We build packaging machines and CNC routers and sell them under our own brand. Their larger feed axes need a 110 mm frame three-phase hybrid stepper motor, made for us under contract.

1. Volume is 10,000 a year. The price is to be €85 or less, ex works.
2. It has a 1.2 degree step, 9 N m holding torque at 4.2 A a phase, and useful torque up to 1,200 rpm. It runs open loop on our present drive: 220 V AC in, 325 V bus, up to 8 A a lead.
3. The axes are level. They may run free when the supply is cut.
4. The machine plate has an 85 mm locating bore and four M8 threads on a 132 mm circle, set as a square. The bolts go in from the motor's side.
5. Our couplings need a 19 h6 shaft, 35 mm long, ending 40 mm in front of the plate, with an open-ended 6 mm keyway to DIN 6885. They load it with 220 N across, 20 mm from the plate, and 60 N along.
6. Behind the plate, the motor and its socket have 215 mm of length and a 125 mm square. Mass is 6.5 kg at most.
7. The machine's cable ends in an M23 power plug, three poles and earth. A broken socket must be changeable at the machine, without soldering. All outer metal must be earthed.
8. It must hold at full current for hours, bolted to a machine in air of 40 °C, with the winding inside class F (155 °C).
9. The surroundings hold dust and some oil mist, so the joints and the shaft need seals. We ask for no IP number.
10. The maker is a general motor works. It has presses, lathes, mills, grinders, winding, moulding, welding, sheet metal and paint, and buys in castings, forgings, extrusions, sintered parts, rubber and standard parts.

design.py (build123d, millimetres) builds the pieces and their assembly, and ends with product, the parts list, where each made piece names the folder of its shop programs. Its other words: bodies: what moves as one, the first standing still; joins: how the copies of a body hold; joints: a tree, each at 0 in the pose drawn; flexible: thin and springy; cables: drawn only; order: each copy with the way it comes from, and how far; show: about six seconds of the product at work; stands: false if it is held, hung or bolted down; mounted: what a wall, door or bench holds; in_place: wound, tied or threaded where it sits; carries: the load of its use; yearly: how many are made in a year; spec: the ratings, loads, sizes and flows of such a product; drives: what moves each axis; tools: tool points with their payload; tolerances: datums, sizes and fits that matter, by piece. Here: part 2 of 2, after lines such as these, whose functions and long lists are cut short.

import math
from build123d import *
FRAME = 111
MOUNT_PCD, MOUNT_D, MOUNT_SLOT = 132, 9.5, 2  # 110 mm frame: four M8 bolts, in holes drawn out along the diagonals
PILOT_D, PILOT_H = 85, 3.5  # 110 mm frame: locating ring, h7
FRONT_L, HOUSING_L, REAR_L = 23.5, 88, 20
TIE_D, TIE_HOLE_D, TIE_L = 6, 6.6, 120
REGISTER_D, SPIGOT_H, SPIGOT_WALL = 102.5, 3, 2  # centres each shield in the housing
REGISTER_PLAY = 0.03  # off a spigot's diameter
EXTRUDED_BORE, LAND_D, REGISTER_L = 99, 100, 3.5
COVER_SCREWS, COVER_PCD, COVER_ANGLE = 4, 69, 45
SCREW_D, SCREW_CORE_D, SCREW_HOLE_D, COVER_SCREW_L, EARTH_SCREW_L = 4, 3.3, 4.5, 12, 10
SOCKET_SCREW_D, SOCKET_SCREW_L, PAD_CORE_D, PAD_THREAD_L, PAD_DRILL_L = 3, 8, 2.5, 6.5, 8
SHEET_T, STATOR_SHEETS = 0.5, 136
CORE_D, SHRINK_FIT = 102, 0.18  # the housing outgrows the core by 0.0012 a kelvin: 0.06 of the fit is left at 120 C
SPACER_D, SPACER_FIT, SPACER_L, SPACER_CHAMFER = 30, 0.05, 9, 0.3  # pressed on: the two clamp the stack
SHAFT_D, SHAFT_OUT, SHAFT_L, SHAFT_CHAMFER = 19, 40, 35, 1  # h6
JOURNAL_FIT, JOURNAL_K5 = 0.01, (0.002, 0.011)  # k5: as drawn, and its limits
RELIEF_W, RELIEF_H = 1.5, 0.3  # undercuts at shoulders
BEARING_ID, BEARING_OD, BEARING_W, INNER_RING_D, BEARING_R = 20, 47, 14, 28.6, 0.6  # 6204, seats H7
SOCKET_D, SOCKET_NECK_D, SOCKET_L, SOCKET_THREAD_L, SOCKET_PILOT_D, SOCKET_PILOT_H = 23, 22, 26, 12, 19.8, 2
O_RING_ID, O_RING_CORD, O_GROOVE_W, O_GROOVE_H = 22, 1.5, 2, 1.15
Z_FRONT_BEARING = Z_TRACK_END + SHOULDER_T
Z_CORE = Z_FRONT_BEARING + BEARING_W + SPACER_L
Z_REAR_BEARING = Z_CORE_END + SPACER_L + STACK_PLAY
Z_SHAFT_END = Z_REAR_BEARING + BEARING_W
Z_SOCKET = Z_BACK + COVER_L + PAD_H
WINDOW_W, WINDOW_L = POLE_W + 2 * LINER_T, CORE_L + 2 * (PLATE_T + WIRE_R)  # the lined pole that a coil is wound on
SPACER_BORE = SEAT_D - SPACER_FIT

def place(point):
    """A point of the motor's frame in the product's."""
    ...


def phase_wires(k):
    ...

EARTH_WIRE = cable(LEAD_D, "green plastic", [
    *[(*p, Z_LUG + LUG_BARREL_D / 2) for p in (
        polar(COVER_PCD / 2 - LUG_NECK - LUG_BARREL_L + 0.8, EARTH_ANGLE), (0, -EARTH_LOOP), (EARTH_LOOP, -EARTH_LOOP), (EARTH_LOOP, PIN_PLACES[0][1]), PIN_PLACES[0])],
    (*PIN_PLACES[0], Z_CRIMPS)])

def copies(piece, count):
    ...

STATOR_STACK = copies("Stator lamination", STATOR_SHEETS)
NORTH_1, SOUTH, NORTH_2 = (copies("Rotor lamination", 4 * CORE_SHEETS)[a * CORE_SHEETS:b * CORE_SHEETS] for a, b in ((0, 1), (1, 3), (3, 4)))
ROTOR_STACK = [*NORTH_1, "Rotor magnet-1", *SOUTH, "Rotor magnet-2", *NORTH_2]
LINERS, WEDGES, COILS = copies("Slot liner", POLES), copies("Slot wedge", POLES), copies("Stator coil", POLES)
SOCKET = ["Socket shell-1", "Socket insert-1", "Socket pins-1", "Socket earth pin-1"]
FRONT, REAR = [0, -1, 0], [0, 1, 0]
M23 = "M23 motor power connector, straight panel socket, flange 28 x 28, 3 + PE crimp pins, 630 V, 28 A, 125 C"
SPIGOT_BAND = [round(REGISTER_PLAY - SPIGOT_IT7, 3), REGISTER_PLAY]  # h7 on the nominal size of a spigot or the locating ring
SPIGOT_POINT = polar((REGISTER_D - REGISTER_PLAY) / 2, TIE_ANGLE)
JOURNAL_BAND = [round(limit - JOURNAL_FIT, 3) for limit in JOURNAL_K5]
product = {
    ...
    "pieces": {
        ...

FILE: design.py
        "Shaft seal": {"bought": "rotary shaft seal 20 x 47 x 7, type AS, FKM, 200 C", "material": "rubber FKM", "finish": "black rubber", "grams": 16},  # greased between its lips
        "Tie screw": {"bought": f"ISO4762 M{TIE_D}x{TIE_L}", "finish": "blackened steel"},
        "Cover screw": {"bought": f"ISO4762 M{SCREW_D}x{COVER_SCREW_L}", "finish": "blackened steel"},
        "Sealing washer": {"bought": "bonded seal M4, 4.5 x 7 x 1, FKM, 200 C", "material": "zinc steel", "finish": "zinc steel", "grams": 0.15},
        "Earth screw": {"bought": f"ISO4762 M{SCREW_D}x{EARTH_SCREW_L}", "finish": "zinc steel"},
        "Lock washer": {"bought": "spring lock washer M4, DIN 7980, square section, 4.1 x 7 x 1.2", "material": "zinc steel", "finish": "zinc steel", "grams": 0.2},
        "Earth terminal": {"bought": "bare crimp ring terminal DIN 46234, M4, 0.5-1 mm2", "material": "copper, tinned", "finish": "tin", "grams": 0.56},
        "Grommet": {"bought": "push-in silicone grommet, tapered, for an 8 mm hole in a 3 mm wall, bore 5", "material": "silicone", "finish": "black rubber", "grams": 0.4, "flexible": True},
        "Socket shell": {"bought": M23, "material": "zinc alloy, nickel plated", "finish": "nickel", "grams": 27},
        "Socket insert": {"bought": M23, "material": "PBT-GF30 V0", "finish": "black plastic", "grams": 6},
        "Socket pins": {"bought": M23, "material": "brass, gold plated", "finish": "brass", "grams": 2},
        "Socket earth pin": {"bought": M23, "material": "brass, gold plated", "finish": "brass", "grams": 0.7},
        "Socket gasket": {"bought": f"ORING {O_RING_ID}x{O_RING_CORD}", "material": "rubber FKM", "finish": "black rubber"},
        "Socket screw": {"bought": f"ISO4762 M{SOCKET_SCREW_D}x{SOCKET_SCREW_L}", "finish": "zinc steel"},
    },
    "bodies": {
        "stator": ["Front shield-1"],
        "rotor": ["Shaft-1", *ROTOR_STACK, *copies("Spacer", 2), *copies("Bearing inner ring", 2)],
    },
    "joins": [
        *[[a, b, "glue"] for stack in (STATOR_STACK, ROTOR_STACK) for a, b in zip(stack, stack[1:])],  # sheets: varnish, baked into cores first; magnets: cold-curing epoxy
        *[[sheet, "Housing-1", "press"] for sheet in STATOR_STACK[round(RELIEF_W / SHEET_T):]],  # shrunk in; the first sheets lie in the undercut
        *[[sheet, "Shaft-1", "glue"] for sheet in (*NORTH_1, *SOUTH, *NORTH_2)],  # retaining compound; the tabs drive
        # The wound core is dipped in class F varnish and baked. That bonds a liner to every sheet, not to the first alone
        *[[name, STATOR_STACK[0], "glue"] for name in (*LINERS, "End insulator-1")],
        ["End insulator-2", STATOR_STACK[-1], "glue"],
        *[[name, LINERS[k - side], "glue"] for k, name in enumerate(COILS) for side in (0, 1)],
        *[[wedge, liner, "glue"] for wedge, liner in zip(WEDGES, LINERS)],
        *[[name, end, "tie"] for name in COILS for end in copies("End insulator", 2)],
        *[[ring, "Shaft-1", "press"] for ring in (*copies("Spacer", 2), *copies("Bearing inner ring", 2))],
        ["Shaft seal-1", "Front shield-1", "press"],  # its rubber case and lip are oversize as sold, and drawn as they sit
        # Tie, cover and socket screws are set with medium thread locker; their threads alone are listed
        ["Grommet-1", "Rear shield-1", "snap"],
        ["Warning label-1", "Rear shield-1", "glue"],
        ["Rating label-1", "Rear shield-1", "glue"],
    ],
    "joints": [{"name": "shaft", "type": "hinge", "on": "stator", "moves": "rotor", "at": place((0, 0, Z_FRONT_BEARING + BEARING_W / 2)), "axis": FRONT}],
    # All twelve coils act on both rotor modules. 9 N m is the holding torque; it falls toward the top speed of 1,200 rpm
    "drives": [{"joint": "shaft", "by": [COILS[0], "Rotor magnet-1"], "rated": 9, "peak": 9, "speed": 7200, "brake": False}],
    "tools": [{"on": "Shaft-1", "at": place((0, 0, -SHAFT_OUT / 2)), "payload_kg": 22}],
    # Supply: one rail, from a three-phase stepper drive in its own cabinet (220 V AC in, 325 V bus, 4.2 A a phase, 7.3 A a lead).
    # That drive holds the fuse and the current limit, and the stop button cuts it.
    # U, V, W: the socket's three power pins (630 V, 28 A; 10.3 A at the crest), each crimped to a silicone lead of 1 mm2 (180 C),
    # through the grommet to the corners of the delta at poles 1, 9 and 5. The socket's keyed insert is the leads' plug: nothing is soldered after winding.
    # Three sleeved links put each phase's four coils in series, and a bridge joins its end to the next phase's start. All are laced to the heads and varnished with them.
    # Protective earth: the leading pin, one crimped lead of 1 mm2, the ring terminal on the rear shield. That pin's spring earths the socket's shell,
    # and the shell's flange the cover, on its bare pad. There is no brake, encoder, sensor or fan.
    # Heat: about 80 W at full current when hot. In air of 40 C the case reaches 86 C on a machine and 109 C unmounted; the copper is 13 K warmer.
    "cables": [*phase_wires(0), *phase_wires(1), *phase_wires(2), EARTH_WIRE],
    "order": [
        {"put": ["Rear shield-1"]},
        {"put": ["Shim-1"], "from": FRONT, "travel": 25},  # 0.5 as drawn; picked in steps of 0.1 to set the spring's height
        {"put": ["Wave spring-1"], "from": FRONT, "travel": 25},
        {"group": "stator", "steps": [
            {"put": ["Housing-1"]},
            {"group": "wound core", "steps": [
                {"put": STATOR_STACK[:1]},
                *[{"put": [sheet], "from": REAR, "travel": 5} for sheet in STATOR_STACK[1:]],
                {"put": LINERS, "from": REAR, "travel": WINDOW_L + 5},
                {"put": ["End insulator-1"], "from": FRONT, "travel": 10},
                {"put": ["End insulator-2"], "from": REAR, "travel": 10},
                {"put": COILS, "in_place": "wound"},
                {"put": WEDGES, "from": REAR, "travel": WINDOW_L + 15},  # then links, lacing, varnish and oven
            ]},
            # The housing is at 170 C. Once it is cold, the core's bore is ground, both registers are bored true to it, and the stator is washed.
            {"put": ["@wound core"], "from": REAR, "travel": HOUSING_L + 5},
        ]},
        {"put": ["@stator"], "from": FRONT, "travel": 30},  # the leads pass through the open hole, and the grommet is slid on after
        {"put": ["Grommet-1"], "from": REAR, "travel": 10},
        {"group": "rotor", "steps": [
            {"put": ["Shaft-1"]},
            {"put": ["Spacer-1"], "from": FRONT, "travel": 80},  # flush with the shoulder; it stops the first sheet
            *[{"put": [name], "from": REAR, "travel": Z_SHAFT_END - Z_CORE + 5} for name in ROTOR_STACK],
            {"put": ["Spacer-2"], "from": REAR, "travel": 30},  # then the rotor, not yet magnetic, is ground between centres, washed and lacquered
            # Before the bearings go on, a close fixture of two opposed coils magnetises both rings of the bare rotor in one pulse.
            {"put": ["Bearing inner ring-1", "Bearing outer ring-1"], "from": FRONT, "travel": 70},
            {"put": ["Bearing inner ring-2", "Bearing outer ring-2"], "from": REAR, "travel": 20},
        ]},
        {"put": ["@rotor"], "from": FRONT, "travel": 110},  # on a guide, which keeps it off the bore against the magnets' pull
        {"put": ["Front shield-1"], "from": FRONT, "travel": 75},
        {"put": copies("Tie screw", 4), "from": FRONT, "travel": TIE_L + 20},
        {"put": ["Shaft seal-1"], "from": FRONT, "travel": 55},
        {"put": ["Earth terminal-1"], "from": REAR, "travel": 10},
        {"put": ["Lock washer-1"], "from": REAR, "travel": 10},
        {"put": ["Earth screw-1"], "from": REAR, "travel": 20},
        {"put": ["Gasket-1"], "from": REAR, "travel": 15},
        {"put": ["Rear cover-1"], "from": REAR, "travel": 20},  # the leads stand straight up through its hole, clear of gasket and feet
        {"put": copies("Sealing washer", COVER_SCREWS), "from": REAR, "travel": 35},
        {"put": copies("Cover screw", COVER_SCREWS), "from": REAR, "travel": 50},
        {"put": ["Socket gasket-1"], "from": REAR, "travel": 10},
        {"put": SOCKET, "from": REAR, "travel": 15},  # the contacts are latched into it outside the cover
        {"put": copies("Socket screw", 4), "from": REAR, "travel": SOCKET_L + SOCKET_SCREW_L},
        {"put": ["Warning label-1"], "from": [-1, 0, 0], "travel": 10},
        {"put": ["Rating label-1"], "from": [1, 0, 0], "travel": 10},
    ],
    "show": [
        *[step for quarter in (1, 2, 3, 4) for step in ({"move": {"shaft": 90 * quarter}, "seconds": 0.45}, {"move": {"shaft": 90 * quarter}, "seconds": 0.25})],
        {"move": {"shaft": -720}, "seconds": 2},
        {"move": {"shaft": 0}, "seconds": 1.4},
    ],
    # The registers keep the air gap; the core's seat and the spacers stay tight when hot.
    "tolerances": {
        "Housing": {"features": [
            *[{"at": [REGISTER_D / 2, 0, z], "size": "H7"} for z in (REGISTER_L / 2, HOUSING_L - REGISTER_L / 2)],
            {"at": [CORE_D / 2, 0, HOUSING_L / 2], "size": "JS7"}]},
        "Front shield": {"features": [
            {"at": [*SPIGOT_POINT, FRONT_L + SPIGOT_H / 2], "size": SPIGOT_BAND},
            {"at": [(PILOT_D - REGISTER_PLAY) / 2, 0, -PILOT_H / 2], "size": SPIGOT_BAND}]},
        "Rear shield": {"features": [{"at": [*SPIGOT_POINT, -SPIGOT_H / 2], "size": SPIGOT_BAND}]},
        "Stator lamination": {"features": [{"at": [(CORE_D + SHRINK_FIT) / 2, 0, SHEET_T / 2], "size": "js6"}]},  # the rim, as ground in the stack
        "Shaft": {"features": [{"at": [(BEARING_ID + JOURNAL_FIT) / 2, 0, z + BEARING_W / 2], "size": JOURNAL_BAND} for z in (Z_FRONT_BEARING, Z_REAR_BEARING)]},
        "Spacer": {"features": [{"at": [SPACER_BORE / 2, 0, SPACER_L / 2], "size": "JS7"}]},
    },
    "carries": [{"on": ["Shaft-1"], "newtons": 220}],
    "stands": False,
    "mounted": ["Front shield-1"],
    "spec": {
        "size": [FRAME, SHAFT_OUT + Z_SOCKET + SOCKET_L, FRAME],
        "grams": 5800,
        "volts": 220,
        "mates": [["Front shield-1", f"PCD {MOUNT_PCD}"]],
        "loads": [
            {"on": "Shaft-1", "newtons": 220, "way": [0, 0, -1], "at": place((0, 0, -SHAFT_OUT / 2))},
            {"on": "Shaft-1", "newtons": 60, "way": REAR, "at": place((0, 0, -SHAFT_OUT))},
            {"joint": "shaft", "newton_metres": 9},
        ],
    },
}
